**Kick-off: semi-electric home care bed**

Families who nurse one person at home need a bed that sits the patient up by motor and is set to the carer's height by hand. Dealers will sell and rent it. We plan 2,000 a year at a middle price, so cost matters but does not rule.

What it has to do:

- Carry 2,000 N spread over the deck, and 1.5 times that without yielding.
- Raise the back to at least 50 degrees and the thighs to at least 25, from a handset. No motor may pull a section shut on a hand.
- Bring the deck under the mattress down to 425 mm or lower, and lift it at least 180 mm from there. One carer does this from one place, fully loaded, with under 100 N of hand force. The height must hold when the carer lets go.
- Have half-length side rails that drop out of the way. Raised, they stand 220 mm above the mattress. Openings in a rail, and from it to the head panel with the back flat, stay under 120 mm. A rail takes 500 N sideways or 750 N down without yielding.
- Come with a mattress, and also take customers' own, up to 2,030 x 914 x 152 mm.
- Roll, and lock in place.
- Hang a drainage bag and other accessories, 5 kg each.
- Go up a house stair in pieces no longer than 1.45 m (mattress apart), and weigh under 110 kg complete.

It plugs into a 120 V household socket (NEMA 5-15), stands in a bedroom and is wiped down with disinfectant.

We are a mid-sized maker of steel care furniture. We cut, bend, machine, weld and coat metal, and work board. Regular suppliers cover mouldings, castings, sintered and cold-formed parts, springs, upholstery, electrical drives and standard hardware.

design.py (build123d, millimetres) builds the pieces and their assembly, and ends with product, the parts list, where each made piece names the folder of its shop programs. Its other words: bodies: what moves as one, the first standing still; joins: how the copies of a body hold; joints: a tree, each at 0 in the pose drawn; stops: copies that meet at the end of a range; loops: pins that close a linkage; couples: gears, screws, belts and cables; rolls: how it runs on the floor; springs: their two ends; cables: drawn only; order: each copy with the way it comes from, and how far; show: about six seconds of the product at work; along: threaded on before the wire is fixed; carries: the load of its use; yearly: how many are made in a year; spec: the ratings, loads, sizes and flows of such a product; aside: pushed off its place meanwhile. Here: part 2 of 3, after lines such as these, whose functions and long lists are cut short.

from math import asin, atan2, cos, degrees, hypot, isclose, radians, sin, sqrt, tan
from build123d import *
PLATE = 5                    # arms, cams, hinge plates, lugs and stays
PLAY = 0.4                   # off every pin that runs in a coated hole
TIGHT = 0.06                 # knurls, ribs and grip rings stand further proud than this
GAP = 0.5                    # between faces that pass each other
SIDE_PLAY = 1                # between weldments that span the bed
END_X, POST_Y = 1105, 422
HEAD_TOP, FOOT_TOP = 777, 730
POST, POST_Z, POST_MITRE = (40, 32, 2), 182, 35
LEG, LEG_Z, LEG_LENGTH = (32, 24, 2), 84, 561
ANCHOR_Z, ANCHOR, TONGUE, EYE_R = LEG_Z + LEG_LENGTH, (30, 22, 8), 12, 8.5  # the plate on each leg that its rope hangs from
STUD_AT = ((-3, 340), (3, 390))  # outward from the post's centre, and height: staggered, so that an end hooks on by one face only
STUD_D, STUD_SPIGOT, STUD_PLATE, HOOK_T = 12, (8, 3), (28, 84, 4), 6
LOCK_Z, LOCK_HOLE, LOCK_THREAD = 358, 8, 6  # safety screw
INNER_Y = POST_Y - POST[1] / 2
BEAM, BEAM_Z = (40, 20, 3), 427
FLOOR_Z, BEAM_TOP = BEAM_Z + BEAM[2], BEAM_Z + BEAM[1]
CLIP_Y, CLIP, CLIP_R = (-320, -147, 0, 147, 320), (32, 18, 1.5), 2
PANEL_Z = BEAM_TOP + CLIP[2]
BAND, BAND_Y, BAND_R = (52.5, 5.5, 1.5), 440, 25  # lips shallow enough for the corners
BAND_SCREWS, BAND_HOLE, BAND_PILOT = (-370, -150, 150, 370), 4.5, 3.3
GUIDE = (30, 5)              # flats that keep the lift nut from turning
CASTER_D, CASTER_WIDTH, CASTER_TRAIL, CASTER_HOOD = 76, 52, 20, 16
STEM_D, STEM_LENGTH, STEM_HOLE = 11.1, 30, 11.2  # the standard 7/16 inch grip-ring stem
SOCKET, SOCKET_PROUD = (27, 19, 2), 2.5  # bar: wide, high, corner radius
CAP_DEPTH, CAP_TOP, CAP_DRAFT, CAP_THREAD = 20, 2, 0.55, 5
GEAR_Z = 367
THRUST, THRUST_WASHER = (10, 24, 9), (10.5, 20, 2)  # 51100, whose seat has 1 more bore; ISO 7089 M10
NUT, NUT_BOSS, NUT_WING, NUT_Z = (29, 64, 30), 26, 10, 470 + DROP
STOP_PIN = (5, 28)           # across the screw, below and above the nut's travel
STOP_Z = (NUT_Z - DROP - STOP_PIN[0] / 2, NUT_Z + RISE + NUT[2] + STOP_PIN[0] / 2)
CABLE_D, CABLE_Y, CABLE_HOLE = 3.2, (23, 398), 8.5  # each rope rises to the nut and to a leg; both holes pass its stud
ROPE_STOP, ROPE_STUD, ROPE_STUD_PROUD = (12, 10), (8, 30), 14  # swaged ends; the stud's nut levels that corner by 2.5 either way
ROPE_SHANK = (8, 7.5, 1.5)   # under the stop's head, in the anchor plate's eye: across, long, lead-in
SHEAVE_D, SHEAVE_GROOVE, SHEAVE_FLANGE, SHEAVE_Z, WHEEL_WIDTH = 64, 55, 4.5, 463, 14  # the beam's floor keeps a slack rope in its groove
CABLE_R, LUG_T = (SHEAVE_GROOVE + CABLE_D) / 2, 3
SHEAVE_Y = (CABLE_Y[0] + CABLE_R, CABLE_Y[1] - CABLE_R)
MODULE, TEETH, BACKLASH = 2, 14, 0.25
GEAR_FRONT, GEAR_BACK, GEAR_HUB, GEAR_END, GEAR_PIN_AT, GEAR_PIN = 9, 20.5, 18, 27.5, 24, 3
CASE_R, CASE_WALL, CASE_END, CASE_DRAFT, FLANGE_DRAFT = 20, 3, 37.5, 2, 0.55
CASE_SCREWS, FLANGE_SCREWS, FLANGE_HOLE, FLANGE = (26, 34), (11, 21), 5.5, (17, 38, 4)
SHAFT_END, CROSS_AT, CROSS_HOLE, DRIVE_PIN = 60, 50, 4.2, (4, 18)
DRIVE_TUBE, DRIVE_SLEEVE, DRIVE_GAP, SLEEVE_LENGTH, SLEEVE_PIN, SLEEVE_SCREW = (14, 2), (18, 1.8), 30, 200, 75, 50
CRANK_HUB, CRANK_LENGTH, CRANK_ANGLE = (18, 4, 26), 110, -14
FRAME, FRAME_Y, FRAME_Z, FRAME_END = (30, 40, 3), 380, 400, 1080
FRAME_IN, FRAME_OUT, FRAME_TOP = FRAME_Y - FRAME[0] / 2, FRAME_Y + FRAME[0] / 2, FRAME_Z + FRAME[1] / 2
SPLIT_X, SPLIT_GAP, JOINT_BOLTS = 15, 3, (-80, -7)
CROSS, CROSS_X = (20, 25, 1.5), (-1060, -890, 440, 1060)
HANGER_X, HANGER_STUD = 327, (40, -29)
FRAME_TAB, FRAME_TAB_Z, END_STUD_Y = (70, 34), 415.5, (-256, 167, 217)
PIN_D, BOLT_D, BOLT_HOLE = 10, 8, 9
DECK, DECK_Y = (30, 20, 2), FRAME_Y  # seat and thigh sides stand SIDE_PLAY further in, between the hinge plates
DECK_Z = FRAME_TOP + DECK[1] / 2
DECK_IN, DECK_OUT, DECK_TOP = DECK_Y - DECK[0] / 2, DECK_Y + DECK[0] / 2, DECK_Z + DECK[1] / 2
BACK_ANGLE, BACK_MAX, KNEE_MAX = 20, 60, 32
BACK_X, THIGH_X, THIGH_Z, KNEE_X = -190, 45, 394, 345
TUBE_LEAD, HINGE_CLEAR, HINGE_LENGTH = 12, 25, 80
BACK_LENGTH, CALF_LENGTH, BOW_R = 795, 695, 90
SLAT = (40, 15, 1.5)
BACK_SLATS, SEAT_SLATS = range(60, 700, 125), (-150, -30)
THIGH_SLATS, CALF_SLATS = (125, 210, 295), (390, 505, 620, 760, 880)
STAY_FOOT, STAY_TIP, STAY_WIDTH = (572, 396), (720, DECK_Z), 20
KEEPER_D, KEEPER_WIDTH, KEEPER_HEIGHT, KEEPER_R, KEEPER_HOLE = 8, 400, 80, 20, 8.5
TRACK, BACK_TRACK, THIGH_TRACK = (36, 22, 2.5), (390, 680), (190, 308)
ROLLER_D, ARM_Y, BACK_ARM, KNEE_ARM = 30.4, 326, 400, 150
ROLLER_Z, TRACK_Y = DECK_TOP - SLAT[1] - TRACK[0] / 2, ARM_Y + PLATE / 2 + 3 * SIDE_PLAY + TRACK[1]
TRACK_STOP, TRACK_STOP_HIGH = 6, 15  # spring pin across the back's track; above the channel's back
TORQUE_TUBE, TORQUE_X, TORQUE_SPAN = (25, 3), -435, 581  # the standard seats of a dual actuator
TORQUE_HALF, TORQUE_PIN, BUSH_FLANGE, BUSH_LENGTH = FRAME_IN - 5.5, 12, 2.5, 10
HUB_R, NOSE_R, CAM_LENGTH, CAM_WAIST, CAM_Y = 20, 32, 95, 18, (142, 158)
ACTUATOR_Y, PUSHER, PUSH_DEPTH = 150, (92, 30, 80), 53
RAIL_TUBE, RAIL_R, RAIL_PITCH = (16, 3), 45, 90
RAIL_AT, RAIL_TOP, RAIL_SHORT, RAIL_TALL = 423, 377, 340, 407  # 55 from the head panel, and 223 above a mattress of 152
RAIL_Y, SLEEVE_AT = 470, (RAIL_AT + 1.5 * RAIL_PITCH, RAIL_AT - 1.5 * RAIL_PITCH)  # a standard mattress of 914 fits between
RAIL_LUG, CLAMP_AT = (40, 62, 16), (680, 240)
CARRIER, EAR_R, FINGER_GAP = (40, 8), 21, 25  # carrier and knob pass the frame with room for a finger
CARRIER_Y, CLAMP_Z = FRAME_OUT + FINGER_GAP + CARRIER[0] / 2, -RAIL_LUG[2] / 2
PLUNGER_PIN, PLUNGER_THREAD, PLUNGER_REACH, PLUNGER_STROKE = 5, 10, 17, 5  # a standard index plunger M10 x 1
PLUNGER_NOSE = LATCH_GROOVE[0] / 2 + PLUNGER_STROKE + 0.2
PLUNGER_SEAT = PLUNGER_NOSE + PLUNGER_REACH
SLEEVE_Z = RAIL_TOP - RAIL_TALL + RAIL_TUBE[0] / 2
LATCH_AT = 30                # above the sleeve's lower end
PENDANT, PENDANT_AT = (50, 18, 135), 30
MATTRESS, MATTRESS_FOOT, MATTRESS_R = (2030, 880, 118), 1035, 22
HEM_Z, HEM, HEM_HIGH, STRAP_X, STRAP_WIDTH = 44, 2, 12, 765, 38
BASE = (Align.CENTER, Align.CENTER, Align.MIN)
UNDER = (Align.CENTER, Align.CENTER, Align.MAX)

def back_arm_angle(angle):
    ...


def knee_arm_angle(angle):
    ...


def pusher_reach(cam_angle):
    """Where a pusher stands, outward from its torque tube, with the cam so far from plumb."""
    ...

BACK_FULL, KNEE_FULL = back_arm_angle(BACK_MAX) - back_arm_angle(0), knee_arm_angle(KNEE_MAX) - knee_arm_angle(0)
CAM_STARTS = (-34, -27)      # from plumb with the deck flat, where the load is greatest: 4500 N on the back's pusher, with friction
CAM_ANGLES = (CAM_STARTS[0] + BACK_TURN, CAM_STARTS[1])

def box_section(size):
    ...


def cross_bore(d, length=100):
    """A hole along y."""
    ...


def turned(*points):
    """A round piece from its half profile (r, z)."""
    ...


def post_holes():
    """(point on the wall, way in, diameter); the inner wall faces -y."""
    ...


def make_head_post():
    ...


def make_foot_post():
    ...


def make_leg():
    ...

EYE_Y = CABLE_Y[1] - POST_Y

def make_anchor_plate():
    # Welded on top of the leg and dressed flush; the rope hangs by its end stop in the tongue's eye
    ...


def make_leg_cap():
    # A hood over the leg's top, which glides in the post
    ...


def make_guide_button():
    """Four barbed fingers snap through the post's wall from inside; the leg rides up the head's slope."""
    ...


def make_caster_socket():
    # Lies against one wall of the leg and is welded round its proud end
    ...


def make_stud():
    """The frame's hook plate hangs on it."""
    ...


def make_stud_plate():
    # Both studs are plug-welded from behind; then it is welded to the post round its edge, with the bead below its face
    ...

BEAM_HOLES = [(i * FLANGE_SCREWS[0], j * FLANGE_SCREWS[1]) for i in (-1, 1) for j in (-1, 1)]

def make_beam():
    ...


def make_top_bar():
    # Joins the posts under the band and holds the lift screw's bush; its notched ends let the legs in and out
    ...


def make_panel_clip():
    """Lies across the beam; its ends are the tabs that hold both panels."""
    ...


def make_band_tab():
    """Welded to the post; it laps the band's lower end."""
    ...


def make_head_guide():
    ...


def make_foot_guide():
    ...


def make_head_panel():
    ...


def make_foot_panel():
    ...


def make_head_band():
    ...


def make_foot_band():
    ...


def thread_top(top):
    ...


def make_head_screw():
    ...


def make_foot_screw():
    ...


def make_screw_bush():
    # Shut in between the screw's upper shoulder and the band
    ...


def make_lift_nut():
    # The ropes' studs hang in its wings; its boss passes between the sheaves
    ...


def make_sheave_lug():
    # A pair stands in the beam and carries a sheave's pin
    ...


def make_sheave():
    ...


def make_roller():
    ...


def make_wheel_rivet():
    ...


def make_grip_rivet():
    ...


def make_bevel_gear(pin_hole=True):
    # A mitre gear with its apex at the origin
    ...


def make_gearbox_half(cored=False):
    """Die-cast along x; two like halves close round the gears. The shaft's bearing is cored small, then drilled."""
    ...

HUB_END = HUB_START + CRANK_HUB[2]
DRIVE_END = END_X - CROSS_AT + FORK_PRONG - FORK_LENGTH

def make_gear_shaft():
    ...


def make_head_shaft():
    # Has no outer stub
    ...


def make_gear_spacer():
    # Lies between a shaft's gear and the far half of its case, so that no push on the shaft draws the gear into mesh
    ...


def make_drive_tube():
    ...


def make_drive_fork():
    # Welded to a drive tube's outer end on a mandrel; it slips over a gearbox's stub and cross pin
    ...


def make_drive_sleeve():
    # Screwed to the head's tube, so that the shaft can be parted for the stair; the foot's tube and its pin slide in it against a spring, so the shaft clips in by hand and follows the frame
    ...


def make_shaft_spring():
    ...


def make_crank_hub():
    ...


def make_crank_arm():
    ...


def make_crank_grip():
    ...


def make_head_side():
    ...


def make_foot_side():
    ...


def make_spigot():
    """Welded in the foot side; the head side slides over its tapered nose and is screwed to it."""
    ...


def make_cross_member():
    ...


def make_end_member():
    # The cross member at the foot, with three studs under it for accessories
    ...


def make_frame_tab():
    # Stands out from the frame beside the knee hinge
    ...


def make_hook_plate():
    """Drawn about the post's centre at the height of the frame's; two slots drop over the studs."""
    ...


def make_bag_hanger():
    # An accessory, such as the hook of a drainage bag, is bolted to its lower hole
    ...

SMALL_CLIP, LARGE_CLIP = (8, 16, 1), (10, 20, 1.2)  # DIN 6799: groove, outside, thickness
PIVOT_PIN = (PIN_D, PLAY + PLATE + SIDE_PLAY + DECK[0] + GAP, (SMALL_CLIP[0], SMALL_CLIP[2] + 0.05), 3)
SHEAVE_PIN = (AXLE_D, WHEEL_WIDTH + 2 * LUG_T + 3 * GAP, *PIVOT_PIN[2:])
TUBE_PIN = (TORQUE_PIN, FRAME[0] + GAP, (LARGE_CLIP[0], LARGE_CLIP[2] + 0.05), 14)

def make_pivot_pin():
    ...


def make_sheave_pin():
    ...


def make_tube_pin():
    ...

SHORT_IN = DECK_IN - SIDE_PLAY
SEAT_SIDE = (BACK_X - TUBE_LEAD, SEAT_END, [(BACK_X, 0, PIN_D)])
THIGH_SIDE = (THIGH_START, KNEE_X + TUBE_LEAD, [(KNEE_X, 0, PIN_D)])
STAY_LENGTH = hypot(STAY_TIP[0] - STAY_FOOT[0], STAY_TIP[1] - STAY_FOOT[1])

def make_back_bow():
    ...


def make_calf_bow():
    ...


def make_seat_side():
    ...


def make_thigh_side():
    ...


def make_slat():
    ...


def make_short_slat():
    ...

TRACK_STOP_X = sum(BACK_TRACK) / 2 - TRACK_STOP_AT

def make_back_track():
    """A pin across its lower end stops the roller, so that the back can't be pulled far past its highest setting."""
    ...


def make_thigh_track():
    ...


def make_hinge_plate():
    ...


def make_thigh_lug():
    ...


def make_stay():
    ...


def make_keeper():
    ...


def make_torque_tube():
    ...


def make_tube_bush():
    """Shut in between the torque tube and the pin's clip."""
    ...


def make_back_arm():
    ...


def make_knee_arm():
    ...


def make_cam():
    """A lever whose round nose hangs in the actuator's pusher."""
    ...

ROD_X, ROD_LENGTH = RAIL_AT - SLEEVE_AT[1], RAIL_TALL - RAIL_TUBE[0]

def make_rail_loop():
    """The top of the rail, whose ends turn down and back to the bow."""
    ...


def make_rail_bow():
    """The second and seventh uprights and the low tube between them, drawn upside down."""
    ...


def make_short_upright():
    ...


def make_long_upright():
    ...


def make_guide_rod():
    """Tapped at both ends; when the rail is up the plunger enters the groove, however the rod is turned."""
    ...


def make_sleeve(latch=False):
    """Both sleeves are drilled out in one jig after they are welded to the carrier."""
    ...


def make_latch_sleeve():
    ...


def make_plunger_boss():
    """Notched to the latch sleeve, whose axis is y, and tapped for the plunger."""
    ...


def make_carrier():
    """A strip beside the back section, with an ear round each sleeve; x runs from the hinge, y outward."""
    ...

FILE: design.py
LUG_SPAN = (DECK_OUT - CARRIER_Y, DECK_OUT - CARRIER_Y + RAIL_LUG[1])


def make_rail_lug():
    # Nearly as deep as the back's tube, so that its welds lie on the tube's corners; a knob or a screw draws the carrier up against it
    with BuildPart() as lug:
        with Locations((0, sum(LUG_SPAN) / 2)):
            Box(*RAIL_LUG)
        Hole(BOLT_D / 2)
    return lug.part

# ---------------------------------------------------------------- bought parts

def make_screw(d, length, head_d, head_h, domed=True):
    with BuildPart() as screw:
        Cylinder(head_d / 2, head_h, align=BASE)
        fillet(screw.edges().sort_by(Axis.Z)[-1], 0.8 * head_h if domed else 0.1 * d)
        Cylinder(d / 2, length, align=UNDER)
        with BuildSketch(Plane.XY.offset(head_h)):
            RegularPolygon(0.35 * d, 6)
        extrude(amount=-head_h / 2, mode=Mode.SUBTRACT)
    return screw.part


def make_nut(d, flats, high):
    with BuildPart() as nut:
        with BuildSketch():
            RegularPolygon(flats / 2, 6, major_radius=False)
            Circle(d / 2, mode=Mode.SUBTRACT)
        extrude(amount=high)
    return nut.part


def make_ring(bore, outside, high):
    return turned((bore / 2, 0), (outside / 2, 0), (outside / 2, high), (bore / 2, high))


def make_e_clip(groove, outside, t):
    with BuildPart() as clip:
        add(make_ring(groove, outside, t))
        Box(outside, 0.85 * groove, 3 * t, align=(Align.MIN, Align.CENTER, Align.CENTER), mode=Mode.SUBTRACT)
    return clip.part


def make_rope_stop():
    """Swaged on the rope, which leaves it downward; its shank seats it in the eye and keeps the rope off the eye's edge."""
    (head, high), (shank, long, lead), bore = ROPE_STOP, ROPE_SHANK, CABLE_D / 2
    return turned((bore, -long), (shank / 2 - lead, -long), (shank / 2, lead - long), (shank / 2, 0), (head / 2, 0), (head / 2, high), (bore, high))


def make_rope_stud():
    """Swaged on the rope's other end and threaded all along; it stands in the top face of the nut's wing."""
    with BuildPart() as stud:
        with Locations((0, 0, ROPE_STUD_PROUD)):
            Cylinder(ROPE_STUD[0] / 2, ROPE_STUD[1], align=UNDER)
    return stud.part


def make_tube_plug(size):
    # Ribbed; its cap stands on z = 0
    wide, high, wall = size
    with BuildPart() as plug:
        with BuildSketch():
            RectangleRounded(wide, high, 2 * wall)
        extrude(amount=2.5)
        chamfer(plug.faces().sort_by(Axis.Z)[-1].edges(), 1)
        with BuildSketch():
            add(box_section((wide - 2 * wall + TIGHT, high - 2 * wall + TIGHT, wall / 2)))
        extrude(amount=-6)
    return plug.part


KNOB_STUD = 20


def make_knob():
    with BuildPart() as knob:
        Cylinder(9, 14, align=BASE)
        with BuildSketch(Plane.XY.offset(12)) as star:
            Circle(20)
            with PolarLocations(24, 6):
                Circle(8, mode=Mode.SUBTRACT)
            fillet(star.vertices(), 2.5)
        extrude(amount=12)
        Cylinder(BOLT_D / 2, KNOB_STUD, align=UNDER)
    return knob.part


PLUNGER_TOP = PLUNGER_SEAT + 5


def make_plunger_body():
    """Measured from the rod's axis."""
    with BuildPart() as body:
        add(turned((0, PLUNGER_NOSE), (PLUNGER_THREAD / 2, PLUNGER_NOSE), (PLUNGER_THREAD / 2, PLUNGER_TOP), (0, PLUNGER_TOP)))
        with BuildSketch(Plane.XY.offset(PLUNGER_SEAT)):
            RegularPolygon(6, 6, major_radius=False)
        extrude(amount=PLUNGER_TOP - PLUNGER_SEAT)
        Hole(PLUNGER_PIN / 2 + 0.05)
    return body.part


def make_plunger_knob():
    r, tip, top = PLUNGER_PIN / 2, PLUNGER_NOSE - PLUNGER_STROKE, PLUNGER_TOP
    return turned((0, tip), (r - 0.5, tip), (r, tip + 0.5), (r, top), (6, top), (6, top + 6), (10.5, top + 10), (10.5, top + 14), (7, top + 17), (0, top + 17))


CASTER_TOP = LEG_Z - SOCKET_PROUD


def make_caster_stem():
    # The split spring ring that grips the socket is drawn as a band
    r, ring, low, top = STEM_D / 2, (STEM_HOLE + TIGHT) / 2, CASTER_TOP - 1.5, CASTER_TOP + STEM_LENGTH
    return turned((0, low - 20), (4, low - 20), (4, low), (8, low), (8, CASTER_TOP), (r, CASTER_TOP),
                  (r, top - 8), (ring, top - 8), (ring, top - 4), (r, top - 4), (r, top), (0, top))


def make_caster_hood(brake=False):
    low, r = CASTER_TOP - 1.5, CASTER_D / 2
    with BuildPart() as hood:
        with Locations((CASTER_TRAIL, 0, r)):
            Cylinder(r - 1.5, CASTER_HOOD, rotation=(90, 0, 0))
            cross_bore(8.1)
        with Locations((0, 0, low)):
            Cylinder(CASTER_HOOD / 2 - 0.1, 30, align=UNDER)
            Hole(4.05, 20)
        if brake:
            with Locations(Pos(CASTER_TRAIL, 0, r) * Rot(0, -30, 0) * Pos(r + 5, 0, 0)):
                Box(22, CASTER_HOOD - 2, 4)
    return hood.part


def make_caster_wheels():
    r, inner, outer = CASTER_D / 2, CASTER_HOOD / 2 + GAP, CASTER_WIDTH / 2
    side = [(4, inner), (r, inner), (r, outer - 2), (r - 6, outer - 1), (11, outer), (11, outer - 1), (0, outer - 1)]
    with BuildPart() as wheels:
        add(turned(*side, *[(x, -z) for x, z in reversed(side)]))
        fillet(wheels.edges().filter_by(GeomType.CIRCLE).filter_by(lambda e: e.radius > r - 0.1), 2)
    return wheels.part


ACTUATOR = (TORQUE_SPAN + 300, 56, 158)


def make_actuator():
    """Two worm motors, their supply, relays and limit switches in one housing; drawn about the middle between its seats."""
    with BuildPart() as housing:
        with Locations((0, 0, HUB_R + 1)):
            Box(*ACTUATOR, align=UNDER)
        chamfer(housing.edges().filter_by(Axis.Y).group_by(Axis.Z)[0], 20)
        with Locations((-85, ACTUATOR[1] / 2 + 40, -50), (85, ACTUATOR[1] / 2 + 40, -50)):
            Cylinder(36, 100, rotation=(90, 0, 0))
        with Locations((0, -ACTUATOR[1] / 2 - 15, -45)):
            Box(200, 40, 90)
        with Locations(*[(s * TORQUE_SPAN / 2, 0, HUB_R + 1) for s in (-1, 1)]):
            Box(PUSHER[0] + 2 * pusher_reach(CAM_STARTS[0] + BACK_FULL) + 2, PUSHER[1] + 0.4, HUB_R + 1 + PUSH_DEPTH + PUSHER[2], align=UNDER, mode=Mode.SUBTRACT)
        with BuildSketch(Plane.XZ):
            with Locations(*[(s * TORQUE_SPAN / 2, HUB_R) for s in (-1, 1)]):
                SlotCenterToCenter(2 * HUB_R, TORQUE_TUBE[0] + 0.4, rotation=90)
        extrude(amount=ACTUATOR[1] / 2, both=True, mode=Mode.SUBTRACT)
    return housing.part


def make_pusher():
    # It only pushes, so a section comes down by its own weight and can't be drawn shut on a hand; bought open on its outer side, but drawn as a closed fork
    with BuildPart() as pusher:
        Box(*PUSHER, align=UNDER)
        Box(2 * NOSE_R + 0.2, PUSHER[1] - 6, PUSHER[2] - 4, align=UNDER, mode=Mode.SUBTRACT)
    return pusher.part


def make_slide_cap():
    # Comes with the actuator, slides into dovetails of its housing and shuts the tube's seat; drawn as a plain clip
    wide, top = ACTUATOR[1], HUB_R + 1
    with BuildPart() as cap:
        with Locations((0, 0, top + 3)):
            Box(90, wide + 6, top + 3 - TORQUE_TUBE[0] / 2 - 0.2, align=UNDER)
        with Locations((0, 0, top)):
            Box(90, wide, top, align=UNDER, mode=Mode.SUBTRACT)
    return cap.part


def make_pendant():
    """Hooked over the rail's top tube, whose axis is x; six keys."""
    wide, deep, high = PENDANT
    r = RAIL_TUBE[0] / 2
    with BuildPart() as pendant:
        with BuildSketch(Plane.XZ.offset(r)):
            with Locations((0, -r - high / 2)):
                RectangleRounded(wide, high, 10)
        extrude(amount=deep)
        fillet(pendant.faces().sort_by(Axis.Y)[0].edges(), 4)
        with BuildSketch(Plane.XZ.offset(r + deep)):
            with Locations((0, -r - high / 2)):
                with GridLocations(20, 26, 2, 3):
                    Circle(6)
        extrude(amount=1)
        with BuildSketch(Plane.YZ):
            with Locations((0, -15)):
                SlotCenterToCenter(30, 2 * r + 5, rotation=90)
                SlotCenterToCenter(30, 2 * r, rotation=90, mode=Mode.SUBTRACT)
            with Locations((0, -25)):
                Rectangle(40, 40, align=(Align.CENTER, Align.MAX), mode=Mode.SUBTRACT)
        extrude(amount=12, both=True)
    return pendant.part


def make_plug():
    """NEMA 5-15."""
    with BuildPart() as plug:
        Box(32, 26, 24, align=BASE)
        fillet(plug.edges().filter_by(Axis.X), 6)
        with Locations((-24, -6.35, 9), (-24, 6.35, 9)):
            Box(16, 1.5, 6.3)
        with Locations((-25, 0, 19)):
            Cylinder(2.4, 20, rotation=(0, 90, 0))
    return plug.part


FOLD_X = BACK_X + DECK[1] / 2 * tan(radians(BACK_ANGLE / 2))


def mattress_layer(low, high, inset):
    """The mattress between two heights above the deck, bent at the back's hinge."""
    a, foot = radians(BACK_ANGLE), MATTRESS_FOOT - inset
    back = MATTRESS[0] - inset - (MATTRESS_FOOT - FOLD_X)
    lines = [[(FOLD_X - back * cos(a) + z * sin(a), back * sin(a) + z * cos(a)), (FOLD_X + z * tan(a / 2), z), (foot, z)] for z in (low, high)]
    with BuildPart() as layer:
        with BuildSketch(Plane.XZ) as side:
            Polygon(*lines[0], *reversed(lines[1]), align=None)
            for z, line in zip((low, high), lines):
                fillet(side.vertices().sort_by_distance(line[1])[0], 150 + 7 * z)
        extrude(amount=MATTRESS[1] / 2 - inset, both=True)
        fillet(layer.edges().filter_by(lambda e: abs(e.length - (high - low)) < 0.01), 30 - inset)
    return layer.part


def make_mattress():
    return mattress_layer(0, HEM_Z, HEM)


def make_overlay():
    """The padded cover, with its hem and a strap down each side of the mattress."""
    with BuildPart() as overlay:
        add(mattress_layer(HEM_Z + HEM_HIGH, MATTRESS[2], HEM))
        top = overlay.faces().filter_by(lambda f: f.normal_at().Z > 0.9)
        fillet([e for f in top for e in f.edges() if abs(e.length - MATTRESS[1] + 2 * HEM) > 0.01], MATTRESS_R)
        add(mattress_layer(HEM_Z, HEM_Z + HEM_HIGH, 0))
        with Locations(*[(STRAP_X, s * (MATTRESS[1] - HEM) / 2, 0) for s in (-1, 1)]):
            Box(STRAP_WIDTH, HEM, HEM_Z, align=BASE)
    return overlay.part


def lengths_of(layer):
    # The back, seat, thigh and calf lengths of a foam layer, which bends between them
    fold = Plane((FOLD_X, 0, 0), z_dir=(1, 0, -tan(radians(BACK_ANGLE / 2))))
    back, rest = layer.split(fold, Keep.BOTTOM), layer.split(fold, Keep.TOP)
    seat, legs = rest.split(Plane.YZ.offset(THIGH_X), Keep.BOTTOM), rest.split(Plane.YZ.offset(THIGH_X), Keep.TOP)
    with BuildPart() as to_knee:
        with Locations((KNEE_X, 0, DECK_Z - DECK_TOP)):
            Cylinder(MATTRESS[2] + DECK[1] / 2 + 3, 2 * MATTRESS[1], rotation=(90, 0, 0))
            Box(KNEE_X, 2 * MATTRESS[1], 4 * MATTRESS[2], align=(Align.MAX, Align.CENTER, Align.CENTER))
    return back, seat, legs & to_knee.part, legs - to_knee.part


# ---------------------------------------------------------------- where the copies stand

SIDES = (-1, 1)
HEAD, FOOT = ENDS = [Pos(s * END_X, 0, 0) for s in SIDES]
TOPS = (HEAD_TOP, FOOT_TOP)
HALVES = (Rot(0, 0, 180), Rot(0, 0, 0))
POSTS = [end * half * Pos(0, POST_Y, 0) for end in ENDS for half in HALVES]
BOXES = [end * Pos(0, 0, GEAR_Z) for end in ENDS]
SHEAVES = [end * Pos(0, s * y, SHEAVE_Z) for end in ENDS for s in SIDES for y in SHEAVE_Y]

SHEAVE_PINS = [p * Location(Plane((-WHEEL_WIDTH / 2 - GAP - LUG_T, 0, 0), x_dir=(0, 0, -1), z_dir=(-1, 0, 0))) for p in SHEAVES]
WINGS = [end * Pos(0, s * CABLE_Y[0], NUT_Z + NUT[2]) for end in ENDS for s in SIDES]
ANCHORS = [p * Pos(0, 0, ANCHOR_Z + ANCHOR[2]) for p in POSTS]
SCREW_PHASE = Rot(0, 0, 180 / TEETH)
CRANK = BOXES[1] * Rot(CRANK_ANGLE, 0, 0)

BACK = Pos(BACK_X, 0, DECK_Z) * Rot(0, BACK_ANGLE, 0)
RAILS = [BACK * Pos(-RAIL_AT, s * RAIL_Y, RAIL_TOP) for s in SIDES]
TUBES = [Pos(TORQUE_X, 0, FRAME_Z), Pos(TORQUE_X + TORQUE_SPAN, 0, FRAME_Z)]
OUTWARD = [TUBES[0] * HALVES[0], TUBES[1]]
ARMS = [OUTWARD[0] * Rot(0, -back_arm_angle(BACK_ANGLE), 0), OUTWARD[1] * Rot(0, -knee_arm_angle(0), 0)]
TIPS = [arm * Pos(length, 0, 0) for arm, length in zip(ARMS, (BACK_ARM, KNEE_ARM))]
CAMS = [tube * Rot(0, 90 - angle, 0) for tube, angle in zip(OUTWARD, CAM_ANGLES)]
PUSHERS = [Pos(0, ACTUATOR_Y, 0) * tube * Pos(pusher_reach(angle), 0, -PUSH_DEPTH) for tube, angle in zip(OUTWARD, CAM_ANGLES)]
ALONG_Y, ON_EDGE, FACING_X = Rot(0, 0, 90), Rot(90, 0, 0), Location(Plane.YZ)


def facing(at, way):
    return Location(Plane(at, z_dir=way))


def sideways(x, y, z, way=1):
    """Both sides of the bed, with z pointing outward, or inward for way = -1."""
    return [Location(Plane((x, s * y, z), x_dir=(0, 0, -1), z_dir=(0, s * way, 0))) for s in SIDES]


def pair(x, y, z):
    return [Pos(x, s * y, z) for s in SIDES]


PIVOTS = [p for x, y, z in ((BACK_X, DECK_OUT + PLATE + PLAY, DECK_Z), (THIGH_X, FRAME_OUT, THIGH_Z), (STAY_FOOT[0], FRAME_OUT, STAY_FOOT[1]),
                            (KNEE_X, DECK_OUT + PLATE + PLAY, DECK_Z), (STAY_TIP[0], DECK_OUT, DECK_Z)) for p in sideways(x, y, z)]
TUBE_PINS = [tube * p for tube in TUBES for p in sideways(0, FRAME_OUT, 0)]
HANGER_PLACES = [sideways(HANGER_X + x, FRAME_OUT + PLATE, FRAME_Z + z) for x, z in ((0, 0), HANGER_STUD)]
DECK_ENDS = [p * half * FACING_X for span in (SEAT_SIDE, THIGH_SIDE) for x, half in zip(span, HALVES) for p in pair(x, DECK_Y - SIDE_PLAY, DECK_Z)]
DECK_ENDS += [BACK * p * FACING_X for p in pair(-HINGE_CLEAR, DECK_Y, 0)] + [p * HALVES[0] * FACING_X for p in pair(KNEE_X + HINGE_CLEAR, DECK_Y, DECK_Z)]
CLAMPS = [BACK * Pos(-x, s * CARRIER_Y, CLAMP_Z) * half for x in CLAMP_AT for s, half in zip(SIDES, HALVES)]
UNDER_CARRIER = Pos(0, 0, -CARRIER[1]) * Rot(180, 0, 0)
DRIVE_PINS = [Pos(x, 0, GEAR_Z) * ON_EDGE for x in (CROSS_AT - END_X, END_X - CROSS_AT, SLEEVE_PIN)]
BACK_TRACKS = [BACK * p * Rot(90 * s, 0, 0) for s, p in zip(SIDES, pair(-sum(BACK_TRACK) / 2, TRACK_Y, ROLLER_Z - DECK_Z))]
SLEEVES = [[BACK * Pos(-x, s * RAIL_Y, SLEEVE_Z) * half for s, half in zip(SIDES, HALVES)] for x in SLEEVE_AT]
PLUNGERS = [p * facing((0, 0, LATCH_AT), (0, 1, 0)) for p in SLEEVES[1]]
ROLLERS = [Pos(tip.position) * p for tip in TIPS for p in sideways(0, ARM_Y + PLATE / 2 + GAP + WHEEL_WIDTH / 2, 0)]
GRIP = CRANK * Pos(HUB_END - 2, CRANK_LENGTH, 0)
PLUG_AT = (-1050, 570, 0)

if __name__ == "__main__":
    head_post, foot_post, leg, leg_cap, button = make_head_post(), make_foot_post(), make_leg(), make_leg_cap(), make_guide_button()
    socket, stud, anchor, beam, top_bar = make_caster_socket(), make_stud(), make_anchor_plate(), make_beam(), make_top_bar()
    clip, tab, head_guide, foot_guide = make_panel_clip(), make_band_tab(), make_head_guide(), make_foot_guide()
    head_panel, foot_panel, lift_nut, lug, sheave = make_head_panel(), make_foot_panel(), make_lift_nut(), make_sheave_lug(), make_sheave()
    rivet, gear, case, spacer, drive_tube = make_wheel_rivet(), make_bevel_gear(), make_gearbox_half(), make_gear_spacer(), make_drive_tube()
    head_side, foot_side, spigot, cross, hook = make_head_side(), make_foot_side(), make_spigot(), make_cross_member(), make_hook_plate()
    hanger, frame_tab, pivot_pin, tube_pin, sheave_pin = make_bag_hanger(), make_frame_tab(), make_pivot_pin(), make_tube_pin(), make_sheave_pin()
    stud_plate, screw_bush, washer, rope_stop, rope_stud = make_stud_plate(), make_screw_bush(), make_ring(*THRUST_WASHER), make_rope_stop(), make_rope_stud()
    fork, drive_pin, track_stop = make_drive_fork(), Cylinder(DRIVE_PIN[0] / 2, DRIVE_PIN[1]), Cylinder(TRACK_STOP / 2, TRACK[0])
    seat_side, thigh_side, slat, hinge, thigh_lug = make_seat_side(), make_thigh_side(), make_slat(), make_hinge_plate(), make_thigh_lug()
    back_track, thigh_track, stay, torque_tube, bush = make_back_track(), make_thigh_track(), make_stay(), make_torque_tube(), make_tube_bush()
    short_slat, rail_lug, boss, stop_pin = make_short_slat(), make_rail_lug(), make_plunger_boss(), Cylinder(STOP_PIN[0] / 2, STOP_PIN[1])
    back_arm, knee_arm, cam, roller = make_back_arm(), make_knee_arm(), make_cam(), make_roller()
    loop, bow, short, long, rod = make_rail_loop(), make_rail_bow(), make_short_upright(), make_long_upright(), make_guide_rod()
    sleeve, latch_sleeve, carrier = make_sleeve(), make_latch_sleeve(), make_carrier()
    stem, hood, brake_hood, wheel = make_caster_stem(), make_caster_hood(), make_caster_hood(brake=True), make_caster_wheels()
    seat, race = (make_ring(THRUST[0] + more, THRUST[1], THRUST[2] / 2) for more in (1, 0))
    gear_pin, pusher, cap = Cylinder(GEAR_PIN / 2, GEAR_HUB), make_pusher(), make_slide_cap()
    plunger, plunger_knob, knob = make_plunger_body(), make_plunger_knob(), make_knob()
    small_clip, large_clip = make_e_clip(*SMALL_CLIP), make_e_clip(*LARGE_CLIP)
    nut_4, nut_5, nut_8 = make_nut(4, 7, 5), make_nut(5, 8, 6.2), make_nut(8, 13, 9.2)
    band_screw, case_screw, flange_screw = make_screw(4.2, 9.5, 8, 3.5), make_screw(4, 12, 7, 4, False), make_screw(5, 14, 8.5, 5, False)
    lock_screw, cross_screw, rod_screw = make_screw(6, 12, 10.5, 3.3), make_screw(4, 25, 7.6, 2.2), make_screw(5, 25, 9.5, 2.75)
    frame_bolt, short_bolt, carrier_screw, cap_screw = *[make_screw(8, length, 14, 4.4) for length in (45, 16, 20)], make_screw(5, 10, 9.5, 2.75)
    frame_plug, deck_plug = make_tube_plug(FRAME), make_tube_plug(DECK)
    mattress, overlay = lengths_of(make_mattress()), lengths_of(make_overlay())
    casters = [Pos(x * END_X, y * POST_Y, 0) for x in SIDES for y in SIDES]
    assembly = Compound(children=[
        *[p * head_post for p in POSTS[:2]],  # Head post
        *[p * foot_post for p in POSTS[2:]],  # Foot post
        *[end * Pos(0, 0, BEAM_Z) * ALONG_Y * beam for end in ENDS],  # Beam
        *[end * Pos(0, 0, top - BAND[2]) * ALONG_Y * Rot(180, 0, 0) * top_bar for end, top in zip(ENDS, TOPS)],  # Top bar
        *[end * Pos(0, y, BEAM_TOP) * clip for end in ENDS for y in CLIP_Y],  # Panel clip
        *[HEAD * Pos(s * (POST[0] - GUIDE[1]) / 2, 0, PANEL_Z) * head_guide for s in SIDES],  # Head guide
        *[FOOT * Pos(s * (POST[0] - GUIDE[1]) / 2, 0, PANEL_Z) * foot_guide for s in SIDES],  # Foot guide
        *[p * Location(Plane((0, POST[1] / 2, BEAM_TOP), x_dir=(0, 0, 1), z_dir=(0, 1, 0))) * Pos(-1, 0, 0) * tab for p in POSTS],  # Band tab
        *[end * p * half * ON_EDGE * stud_plate for end, half in zip(ENDS, HALVES) for p in pair(0, INNER_Y - STUD_PLATE[2] / 2, LOCK_Z)],  # Stud plate
        *[end * sideways(s * x, INNER_Y - STUD_PLATE[2], z, -1)[i] * stud for end, s in zip(ENDS, SIDES) for i in (0, 1) for x, z in STUD_AT],  # Stud
        *[p * facing(Vector(at) + Vector(way) * POST[2], -Vector(way)) * button for p in POSTS for at, way, _ in post_holes()[:4]],  # Guide button
        *[p * leg for p in POSTS],  # Leg
        *[p * Pos(0, 0, -ANCHOR[2] / 2) * anchor for p in ANCHORS],  # Anchor plate
        *[p * Pos(0, 0, -CAP_DEPTH) * leg_cap for p in ANCHORS],  # Leg cap
        *[p * Pos(0, 0, CAP_TOP) * cap_screw for p in ANCHORS],  # Cap screw
        *[p * Pos(0, EYE_Y, 0) * rope_stop for p in ANCHORS],  # Rope stop
        *[p * Pos(0, 0, LEG_Z) * socket for p in POSTS],  # Caster socket
        *[p * stem for p in casters[0::2]],  # Caster stem
        *[p * hood for p in casters[0::2]],  # Caster hood
        *[p * Pos(CASTER_TRAIL, 0, CASTER_D / 2) * ON_EDGE * wheel for p in casters[0::2]],  # Caster wheels
        *[p * stem for p in casters[1::2]],  # Brake caster stem
        *[p * brake_hood for p in casters[1::2]],  # Brake caster hood
        *[p * Pos(CASTER_TRAIL, 0, CASTER_D / 2) * ON_EDGE * wheel for p in casters[1::2]],  # Brake caster wheels
        *[p * Pos(s * (WHEEL_WIDTH / 2 + GAP + LUG_T / 2), 0, 0) * FACING_X * lug for p in SHEAVES for s in SIDES],  # Sheave lug
        *[p * FACING_X * sheave for p in SHEAVES],  # Sheave
        *[p * sheave_pin for p in SHEAVE_PINS],  # Sheave pin
        *[p * Pos(0, 0, -SHEAVE_PIN[1] - SMALL_CLIP[2]) * small_clip for p in SHEAVE_PINS],  # Sheave clip
        HEAD * SCREW_PHASE * make_head_screw(),  # Head screw
        FOOT * SCREW_PHASE * make_foot_screw(),  # Foot screw
        *[end * Pos(0, 0, NUT_Z) * lift_nut for end in ENDS],  # Lift nut
        *[p * rope_stud for p in WINGS],  # Rope stud
        *[p * nut_8 for p in WINGS],  # Rope nut
        *[end * Pos(0, 0, thread_top(top)) * screw_bush for end, top in zip(ENDS, TOPS)],  # Screw bush
        *[end * SCREW_PHASE * Pos(0, 0, z) * ON_EDGE * stop_pin for end in ENDS for z in STOP_Z],  # Stop pin
        *[end * Pos(0, 0, FLOOR_Z) * seat for end in ENDS],  # Thrust seat
        *[end * Pos(0, 0, FLOOR_Z + THRUST[2] / 2) * race for end in ENDS],  # Thrust ring
        *[end * Pos(0, 0, FLOOR_Z + THRUST[2]) * washer for end in ENDS],  # Thrust washer
        *[box * turn * gear for box in BOXES for turn in (SCREW_PHASE, Rot(0, -90, 0))],  # Bevel gear
        *[box * turn * Pos(0, 0, GEAR_PIN_AT) * ON_EDGE * gear_pin for box in BOXES for turn in (SCREW_PHASE, Rot(0, -90, 0))],  # Gear pin
        BOXES[0] * make_head_shaft(),  # Head shaft
        BOXES[1] * make_gear_shaft(),  # Gear shaft
        *[box * spacer for box in BOXES],  # Gear spacer
        *[box * half * case for box in BOXES for half in HALVES],  # Gearbox half
        *[box * facing((CASE_WALL, s * CASE_SCREWS[0], CASE_SCREWS[1]), (1, 0, 0)) * case_screw for box in BOXES for s in SIDES],  # Case screw
        *[box * facing((-CASE_WALL, s * CASE_SCREWS[0], CASE_SCREWS[1]), (-1, 0, 0)) * nut_4 for box in BOXES for s in SIDES],  # Case nut
        *[end * Pos(x, y, FLOOR_Z) * flange_screw for end in ENDS for x, y in BEAM_HOLES],  # Flange screw
        *[end * facing((x, y, BEAM_Z - FLANGE[2]), (0, 0, -1)) * nut_5 for end in ENDS for x, y in BEAM_HOLES],  # Flange nut
        *[HEAD * half * Pos(POST[0] / 2, 0, PANEL_Z) * FACING_X * head_panel for half in HALVES],  # Head panel
        *[FOOT * half * Pos(POST[0] / 2, 0, PANEL_Z) * FACING_X * foot_panel for half in HALVES],  # Foot panel
        HEAD * Pos(0, 0, HEAD_TOP) * ALONG_Y * make_head_band(),  # Head band
        FOOT * Pos(0, 0, FOOT_TOP) * ALONG_Y * make_foot_band(),  # Foot band
        *[end * Pos(0, y, top) * band_screw for end, top in zip(ENDS, TOPS) for y in BAND_SCREWS],  # Band screw
        *[Pos(0, 0, GEAR_Z) * half * drive_tube for half in HALVES],  # Drive tube
        *[half * Pos(DRIVE_END, 0, GEAR_Z) * fork for half in HALVES],  # Drive fork
        Pos(0, 0, GEAR_Z) * make_drive_sleeve(),  # Drive sleeve
        Pos(-DRIVE_GAP, 0, GEAR_Z) * FACING_X * make_shaft_spring(),  # Shaft spring
        *[p * drive_pin for p in DRIVE_PINS],  # Drive pin
        BOXES[1] * make_crank_hub(),  # Crank hub
        CRANK * Pos(HUB_END - PLATE / 2 - 2, 0, 0) * FACING_X * make_crank_arm(),  # Crank arm
        GRIP * FACING_X * make_grip_rivet(),  # Grip rivet
        GRIP * Pos(GAP, 0, 0) * make_crank_grip(),  # Crank grip
        BOXES[1] * facing((CROSS_AT, -CRANK_HUB[0] / 2, 0), (0, -1, 0)) * cross_screw,  # Cross screw

        facing((-SLEEVE_SCREW, -DRIVE_SLEEVE[0] / 2, GEAR_Z), (0, -1, 0)) * cross_screw,  # Cross screw
        BOXES[1] * facing((CROSS_AT, CRANK_HUB[0] / 2, 0), (0, 1, 0)) * nut_4,  # Cross nut
        facing((-SLEEVE_SCREW, DRIVE_SLEEVE[0] / 2, GEAR_Z), (0, 1, 0)) * nut_4,  # Cross nut
        *[p * head_side for p in pair(0, FRAME_Y, FRAME_Z)],  # Head side
        *[p * foot_side for p in pair(0, FRAME_Y, FRAME_Z)],  # Foot side

        *[p * half * FACING_X * frame_plug for s, half in zip(SIDES, HALVES) for p in pair(s * FRAME_END, FRAME_Y, FRAME_Z)],  # Frame plug
        *[p * spigot for p in pair(0, FRAME_Y + GAP, FRAME_Z)],  # Spigot
        *[Pos(x, 0, FRAME_Z) * ALONG_Y * cross for x in CROSS_X[:-1]],  # Cross member
        Pos(CROSS_X[-1], 0, FRAME_Z) * ALONG_Y * make_end_member(),  # End member
        *[facing((CROSS_X[-1], y, FRAME_Z - CROSS[1] / 2), (0, 0, -1)) * stud for y in END_STUD_Y],  # End stud
        *[p * half * frame_tab for p, half in zip(pair(HANGER_X, FRAME_OUT, FRAME_TAB_Z), HALVES)],  # Frame tab
        *[end * p * half * ON_EDGE * hook for end, half in zip(ENDS, HALVES) for p in pair(0, FRAME_OUT + HOOK_T / 2, FRAME_Z)],  # Hook plate
        *[end * p * lock_screw for end in ENDS for p in sideways(0, FRAME_OUT, LOCK_Z, -1)],  # Safety screw
        *[p * short_bolt for x in JOINT_BOLTS for p in sideways(x, FRAME_OUT, FRAME_Z)],  # Joint screw
        *[p * frame_bolt for p in HANGER_PLACES[0]],  # Frame bolt
        *[p * Rot(0, -degrees(atan2(HANGER_STUD[1], HANGER_STUD[0])), 0) * ON_EDGE * hanger for p in pair(HANGER_X, FRAME_OUT + PLATE / 2, FRAME_Z)],  # Bag hanger
        *[p * short_bolt for p in HANGER_PLACES[1]],  # Hanger bolt
        *[p * facing((0, 0, -grip), (0, 0, -1)) * nut_8 for places, grip in zip(HANGER_PLACES, (FRAME[0] + PLATE, PLATE)) for p in places],  # Lock nut
        *[p * seat_side for p in pair(0, DECK_Y - SIDE_PLAY, DECK_Z)],  # Seat side
        BACK * Location(Plane((-BACK_LENGTH, 0, 0), x_dir=(0, -1, 0), z_dir=(-1, 0, 0))) * make_back_bow(),  # Back bow
        *[p * thigh_side for p in pair(0, DECK_Y - SIDE_PLAY, DECK_Z)],  # Thigh side
        Pos(KNEE_X + CALF_LENGTH, 0, DECK_Z) * FACING_X * make_calf_bow(),  # Calf bow
        *[BACK * Pos(-s, 0, (DECK[1] - SLAT[1]) / 2) * ALONG_Y * slat for s in BACK_SLATS],  # Slat
        *[Pos(x, 0, DECK_TOP - SLAT[1] / 2) * ALONG_Y * slat for x in CALF_SLATS],  # Slat
        *[Pos(x, 0, DECK_TOP - SLAT[1] / 2) * ALONG_Y * short_slat for x in (*SEAT_SLATS, *THIGH_SLATS)],  # Short slat
        *[p * back_track for p in BACK_TRACKS],  # Back track
        *[p * Pos(TRACK_STOP_X, 0, TRACK_STOP_HIGH) * ON_EDGE * track_stop for p in BACK_TRACKS],  # Track stop
        *[p * Rot(90 * s, 0, 0) * thigh_track for s, p in zip(SIDES, pair(sum(THIGH_TRACK) / 2, TRACK_Y, ROLLER_Z))],  # Thigh track
        *[at * p * half * ON_EDGE * hinge for at, half in zip((BACK, Pos(KNEE_X, 0, DECK_Z)), HALVES) for p in pair(0, DECK_OUT + PLATE / 2, 0)],  # Hinge plate
        *[p * ON_EDGE * thigh_lug for p in pair(THIGH_X, SHORT_IN - PLATE / 2, THIGH_Z)],  # Thigh lug
        *[p * Rot(0, -degrees(asin((STAY_TIP[1] - STAY_FOOT[1]) / STAY_LENGTH)), 0) * ON_EDGE * stay for p in pair(STAY_FOOT[0], SHORT_IN - PLATE / 2, STAY_FOOT[1])],  # Stay
        Pos(KNEE_X + CALF_LENGTH, 0, FRAME_TOP + DECK[2] + KEEPER_HEIGHT) * ALONG_Y * make_keeper(),  # Mattress keeper
        *[p * deck_plug for p in DECK_ENDS],  # Deck plug
        *[p * pivot_pin for p in PIVOTS],  # Pivot pin
        *[p * tube_pin for p in TUBE_PINS],  # Tube pin
        *[p * Pos(0, 0, -PIVOT_PIN[1] - SMALL_CLIP[2]) * small_clip for p in PIVOTS],  # Small clip
        *[p * Pos(0, 0, -TUBE_PIN[1] - LARGE_CLIP[2]) * large_clip for p in TUBE_PINS],  # Large clip
        *[p * ALONG_Y * torque_tube for p in TUBES],  # Torque tube
        *[tube * p * bush for tube in TUBES for p in sideways(0, TORQUE_HALF, 0)],  # Tube bush
        *[p * ARMS[0] * ON_EDGE * back_arm for p in pair(0, ARM_Y, 0)],  # Back arm
        *[p * ARMS[1] * ON_EDGE * knee_arm for p in pair(0, ARM_Y, 0)],  # Knee arm
        *[Pos(0, y, 0) * p * ON_EDGE * cam for p in CAMS for y in CAM_Y],  # Cam
        *[p * roller for p in ROLLERS],  # Roller
        *[Pos(tip.position) * p * rivet for tip in TIPS for p in sideways(0, ARM_Y + PLATE / 2, 0)],  # Wheel rivet
        Pos(TORQUE_X + TORQUE_SPAN / 2, ACTUATOR_Y, FRAME_Z) * make_actuator(),  # Actuator
        *[p * pusher for p in PUSHERS],  # Actuator pusher
        *[Pos(0, ACTUATOR_Y, 0) * tube * cap for tube in TUBES],  # Slide cap
        *[rail * loop for rail in RAILS],  # Rail loop
        *[rail * Pos(0, 0, -RAIL_TALL) * Rot(180, 0, 0) * bow for rail in RAILS],  # Rail bow
        *[rail * Location(Plane((s * 3.5 * RAIL_PITCH, 0, 0), x_dir=(0, 0, -1), z_dir=(0, 1, 0))) * short for rail in RAILS for s in SIDES],  # Short upright
        *[rail * Location(Plane((s * 0.5 * RAIL_PITCH, 0, 0), x_dir=(0, 0, -1), z_dir=(0, 1, 0))) * long for rail in RAILS for s in SIDES],  # Long upright
        *[SLEEVES[i][k] * rod for k in (0, 1) for i in (0, 1)],  # Guide rod
        *[rail * facing((s * ROD_X, 0, z + way * RAIL_TUBE[0] / 2), (0, 0, way)) * rod_screw for rail in RAILS for z, way in ((0, 1), (-RAIL_TALL, -1)) for s in SIDES],  # Rod screw
        *[BACK * p * turn * carrier for p, turn in zip(pair(0, CARRIER_Y, CLAMP_Z - CARRIER[1] / 2), (Rot(0, 0, 180), Rot(0, 180, 0)))],  # Carrier
        *[p * Pos(0, 0, RAIL_LUG[2] / 2) * rail_lug for p in CLAMPS],  # Rail lug
        *[p * sleeve for p in SLEEVES[0]],  # Sleeve
        *[p * latch_sleeve for p in SLEEVES[1]],  # Latch sleeve
        *[p * Location(Plane((0, 0, LATCH_AT), x_dir=(0, 1, 0), z_dir=(1, 0, 0))) * boss for p in SLEEVES[1]],  # Plunger boss
        *[p * plunger for p in PLUNGERS],  # Plunger
        *[p * plunger_knob for p in PLUNGERS],  # Plunger knob
        *[p * UNDER_CARRIER * carrier_screw for p in CLAMPS[2:]],  # Carrier screw
        *[p * UNDER_CARRIER * knob for p in CLAMPS[:2]],  # Clamp knob
        RAILS[0] * Pos(PENDANT_AT, 0, 0) * make_pendant(),  # Pendant
        Pos(PLUG_AT) * make_plug(),  # Mains plug
        Pos(0, 0, DECK_TOP) * mattress[0],  # Mattress back
        Pos(0, 0, DECK_TOP) * mattress[1],  # Mattress seat
        Pos(0, 0, DECK_TOP) * mattress[2],  # Mattress thigh
        Pos(0, 0, DECK_TOP) * mattress[3],  # Mattress calf
        Pos(0, 0, DECK_TOP) * overlay[0],  # Overlay back
        Pos(0, 0, DECK_TOP) * overlay[1],  # Overlay seat
        Pos(0, 0, DECK_TOP) * overlay[2],  # Overlay thigh
        Pos(0, 0, DECK_TOP) * overlay[3],  # Overlay calf
    ])


# ---------------------------------------------------------------- the product

X, Y, Z = Vector(1, 0, 0), Vector(0, 1, 0), Vector(0, 0, 1)
BACK_UP, BACK_DOWNHILL = Plane(BACK).z_dir, Plane(BACK).x_dir
TAGS, SECTIONS = ("Head", "Foot"), ("back", "seat", "thigh", "calf")
SHAFTS, CROSS_MEMBERS = ("Head shaft-1", "Gear shaft-1"), ["Cross member-1", "Cross member-2", "Cross member-3", "End member-1"]
GREY, BLACK, ZINC, PLASTIC = "#9a9c99 paint", "#1b1a1a paint", "zinc steel", "#1c1c1e plastic"


def one(name, k=0):
    return f"{name}-{k + 1}"


def some(name, count, k=0):
    """The k-th set of so many copies."""
    return [one(name, k * count + i) for i in range(count)]


def made(material, finish, *names):
    return {name: {"folder": name.lower().replace(" ", "_"), "material": material, "finish": finish} for name in names}


def unit(title, material, finish, **grams):
    return {name.replace("_", " "): {"bought": title, "material": material, "finish": finish, "grams": g} for name, g in grams.items()}


def thread(male, d, pitch, start, end):
    return {"threads": [{"male": male, "d": d, "pitch": pitch, "from": start, "to": end}]}


def put(copies, *moves):
    step = {"put": [copies] if isinstance(copies, str) else copies}
    if len(moves) == 1:
        return step | {"from": moves[0].normalized(), "travel": moves[0].length}
    return step | ({"path": moves} if moves else {})


def both(copies, way, *moves):
    """Near and far copies in turn, each from its own side."""
    return [put(copies[k::2], Y * s * way, *moves) for k, s in enumerate(SIDES)]


def group(name, steps, *moves):
    return [{"group": name, "steps": steps}, put("@" + name, *moves)]


def joined(how, copies, *onto):
    return [[copy, other, how] for copy in copies for other in onto]


def paired(how, copies, others):
    """Each copy to the next of the others, round and round."""
    return [[copy, others[i % len(others)], how] for i, copy in enumerate(copies)]


def end_weldment(k):
    return [one("Beam", k), one("Top bar", k), *some(f"{TAGS[k]} post", 2), *some(f"{TAGS[k]} guide", 2), *some("Panel clip", 5, k),
            *some("Sheave lug", 8, k), *some("Stud plate", 2, k), *some("Stud", 4, k), *some("Band tab", 2, k)]


def end_fittings(k):
    return [one(f"{TAGS[k]} band"), *some(f"{TAGS[k]} panel", 2), *some("Band screw", 4, k), *some("Guide button", 8, k),
            *some("Sheave pin", 4, k), *some("Sheave clip", 4, k), one("Thrust seat", k), one("Screw bush", k), *some("Gearbox half", 2, k),
            *some("Case screw", 2, k), *some("Case nut", 2, k), *some("Flange screw", 4, k), *some("Flange nut", 4, k)]


def end_joins(k):
    posts, beam, bar = some(f"{TAGS[k]} post", 2), one("Beam", k), one("Top bar", k)
    return [*joined("weld", [beam, bar], *posts), *joined("weld", some("Panel clip", 5, k) + some("Sheave lug", 8, k), beam),
            *joined("weld", some(f"{TAGS[k]} guide", 2), bar, one("Panel clip", 5 * k + 2)), *paired("weld", some("Band tab", 2, k), posts),
            *paired("weld", some("Stud plate", 2, k), posts), *[j for i in (2 * k, 2 * k + 1) for j in joined("weld", some("Stud", 2, i), one("Stud plate", i))],
            *joined("press", some("Stop pin", 2, k), one(f"{TAGS[k]} screw")), *paired("press", some("Gear pin", 2, k), some("Bevel gear", 2, k)),
            *paired("press", some("Gear pin", 2, k), [one(f"{TAGS[k]} screw"), SHAFTS[k]]), [one("Drive pin", k), SHAFTS[k], "press"],
            *[j for i, post in enumerate(posts) for j in joined("snap", some("Guide button", 4, 2 * k + i), post)]]


def caster_part(i, part):
    return one(f"{('Caster', 'Brake caster')[i % 2]} {part}", i // 2)


def leg_steps(i):
    ways = [Vector(way) * SIDES[i % 2] for _, way, _ in post_holes()[:4]]
    caster = [caster_part(i, part) for part in ("stem", "hood", "wheels")]
    return [*[put(button, way * 5, -Z * 60) for button, way in zip(some("Guide button", 4, i), ways)],
            *group(f"capped leg {i + 1}", [put(one("Leg", i)), put(one("Caster socket", i), -Z * 40), put(one("Anchor plate", i), Z * 20),
                                           put(one("Leg cap", i), Z * 30), put(one("Cap screw", i), Z * 20)], Z * 720),
            put(caster, -Z * 40)]


def crank_steps():
    handle = [put("Crank hub-1"), put("Crank arm-1", X * 20), put("Crank grip-1", X * 20), put("Grip rivet-1", X * 90)]
    return [*group("crank handle", handle, X * 40), put("Cross screw-1", -Y * 40), put("Cross nut-1", Y * 20)]


def end_steps(k):
    tag, gears, pins, halves = TAGS[k], some("Bevel gear", 2, k), some("Gear pin", 2, k), some("Gearbox half", 2, k)
    welding = [put(one("Beam", k)), put(some("Sheave lug", 8, k), Z * 40), put(some("Panel clip", 5, k), Z * 40), put(some(f"{tag} guide", 2), Z * 40),
               put(one("Top bar", k), Z * 40), *both(some(f"{tag} post", 2), 40), *both(some("Band tab", 2, k), 20),
               *[step for i, s in zip((2 * k, 2 * k + 1), SIDES)
                 for step in group(f"studs {i + 1}", [put(one("Stud plate", i)), put(some("Stud", 2, i), -Y * s * 20)], -Y * s * 20, X * 60)]]
    under_clip = (Y * 28.5, Z * 50, X * 60)
    return [*group(f"{tag} end frame", welding),
            put([one("Thrust seat", k), one("Thrust ring", k)], *under_clip), put(one("Thrust washer", k), *under_clip),
            *leg_steps(2 * k), *leg_steps(2 * k + 1),
            put(one("Lift nut", k), Y * 80, X * 60), put(one(f"{tag} screw"), Z * 420), put(one("Screw bush", k), Z * 20),
            put(gears[0], -Z * 40), put(pins[0], Plane(SCREW_PHASE).y_dir * 40),
            *[put(pin, Plane(SCREW_PHASE).y_dir * 23.5, -Z * s * 12, Y * 20, X * 60) for pin, s in zip(some("Stop pin", 2, k), SIDES)],
            put(some("Rope stop", 2, k), Z * 15, X * 60), put(some("Rope stud", 2, k), -Z * 26, X * 60), put(some("Rope nut", 2, k), Z * 20, X * 60),
            put(some("Sheave", 4, k), Z * 45, -X * 60), put(some("Sheave pin", 4, k), -X * 60), put(some("Sheave clip", 4, k), Z * 25, X * 40),
            *group(f"{tag} shaft", [put(SHAFTS[k]), put(gears[1], -X * 60), put(pins[1], Y * 40), put(one("Gear spacer", k), X * 80)], -Z * 60),
            *[put(half, X * s * 70) for half, s in zip(halves, SIDES)], *[put(some("Flange screw", 2, 2 * k + i), Z * 34, X * s * 50) for i, s in enumerate(SIDES)],
            *[put(some("Flange nut", 2, 2 * k + i), -Z * 12, X * s * 50) for i, s in enumerate(SIDES)], put(some("Case screw", 2, k), X * 40),
            put(some("Case nut", 2, k), -X * 40), put(one("Drive pin", k), Y * 30), *(crank_steps() if k else []),
            put(some(f"{tag} panel", 2), Z * 340), put(one(f"{tag} band"), Z * 340), put(some("Band screw", 4, k), Z * 20)]


def shaft_steps():
    """The sleeve is screwed to the head's tube first; the spring and the foot's tube follow, whose pin is pressed in over a V-block."""
    forked = [[put(one("Drive tube", k)), put(one("Drive fork", k), X * s * 20)] for k, s in enumerate(SIDES)]
    return [*forked[0], put("Drive sleeve-1", X * 80), put("Cross screw-2", -Y * 40), put("Cross nut-2", Y * 20), put("Shaft spring-1", X * 140),
            *group("forked tube", forked[1], X * 80), put("Drive pin-3", Y * 30)]


def tube_steps(k, arms):
    return [put(one("Torque tube", k)), *[put(copy, Y * 260) for copy in some("Cam", 2, k)], *both(arms, 60), *both(some("Tube bush", 2, k), 30),
            *both(some("Roller", 2, k), 20), *both(some("Wheel rivet", 2, k), 40)]


def tube_copies(k, arms):
    return [one("Torque tube", k), *some("Cam", 2, k), *arms, *some("Tube bush", 2, k), *some("Wheel rivet", 2, k)]


def plug_steps(k):
    return [put(some("Deck plug", 2, 2 * k + i), X * s * 50) for i, s in enumerate(SIDES)]


def rail_copies(k):
    return [one("Rail loop", k), one("Rail bow", k), *some("Short upright", 2, k), *some("Long upright", 2, k), *some("Guide rod", 2, k), *some("Rod screw", 4, k)]


def rail_steps(k):
    out, screws = Y * SIDES[k], some("Rod screw", 4, k)
    carrier = [put(one("Carrier", k)), put([one("Sleeve", k), one("Latch sleeve", k)], BACK_UP * 40), put(one("Plunger boss", k), out * 20), put(some("Guide rod", 2, k), BACK_UP * 140)]
    return [put(one("Rail loop", k)), *[put(copy, -BACK_DOWNHILL * s * 110, -BACK_UP * 20, out * 30) for copy, s in zip(some("Short upright", 2, k), SIDES)],
            put(some("Long upright", 2, k), -BACK_UP * 20, out * 30), put(one("Rail bow", k), -BACK_UP * 415), *group(f"carrier {k + 1}", carrier, -out * 50),
            put(screws[:2], BACK_UP * 40), put(screws[2:], -BACK_UP * 40), put([one("Plunger", k), one("Plunger knob", k)], out * 30)]


def hinge_joint(name, on, at, axis, **more):
    return {"name": name, "type": "hinge", "on": on, "moves": name, "at": at, "axis": axis} | more


def slide_joint(name, on, at, axis, span, **more):
    return hinge_joint(name, on, at, axis, **more) | {"type": "slide", "range": span}
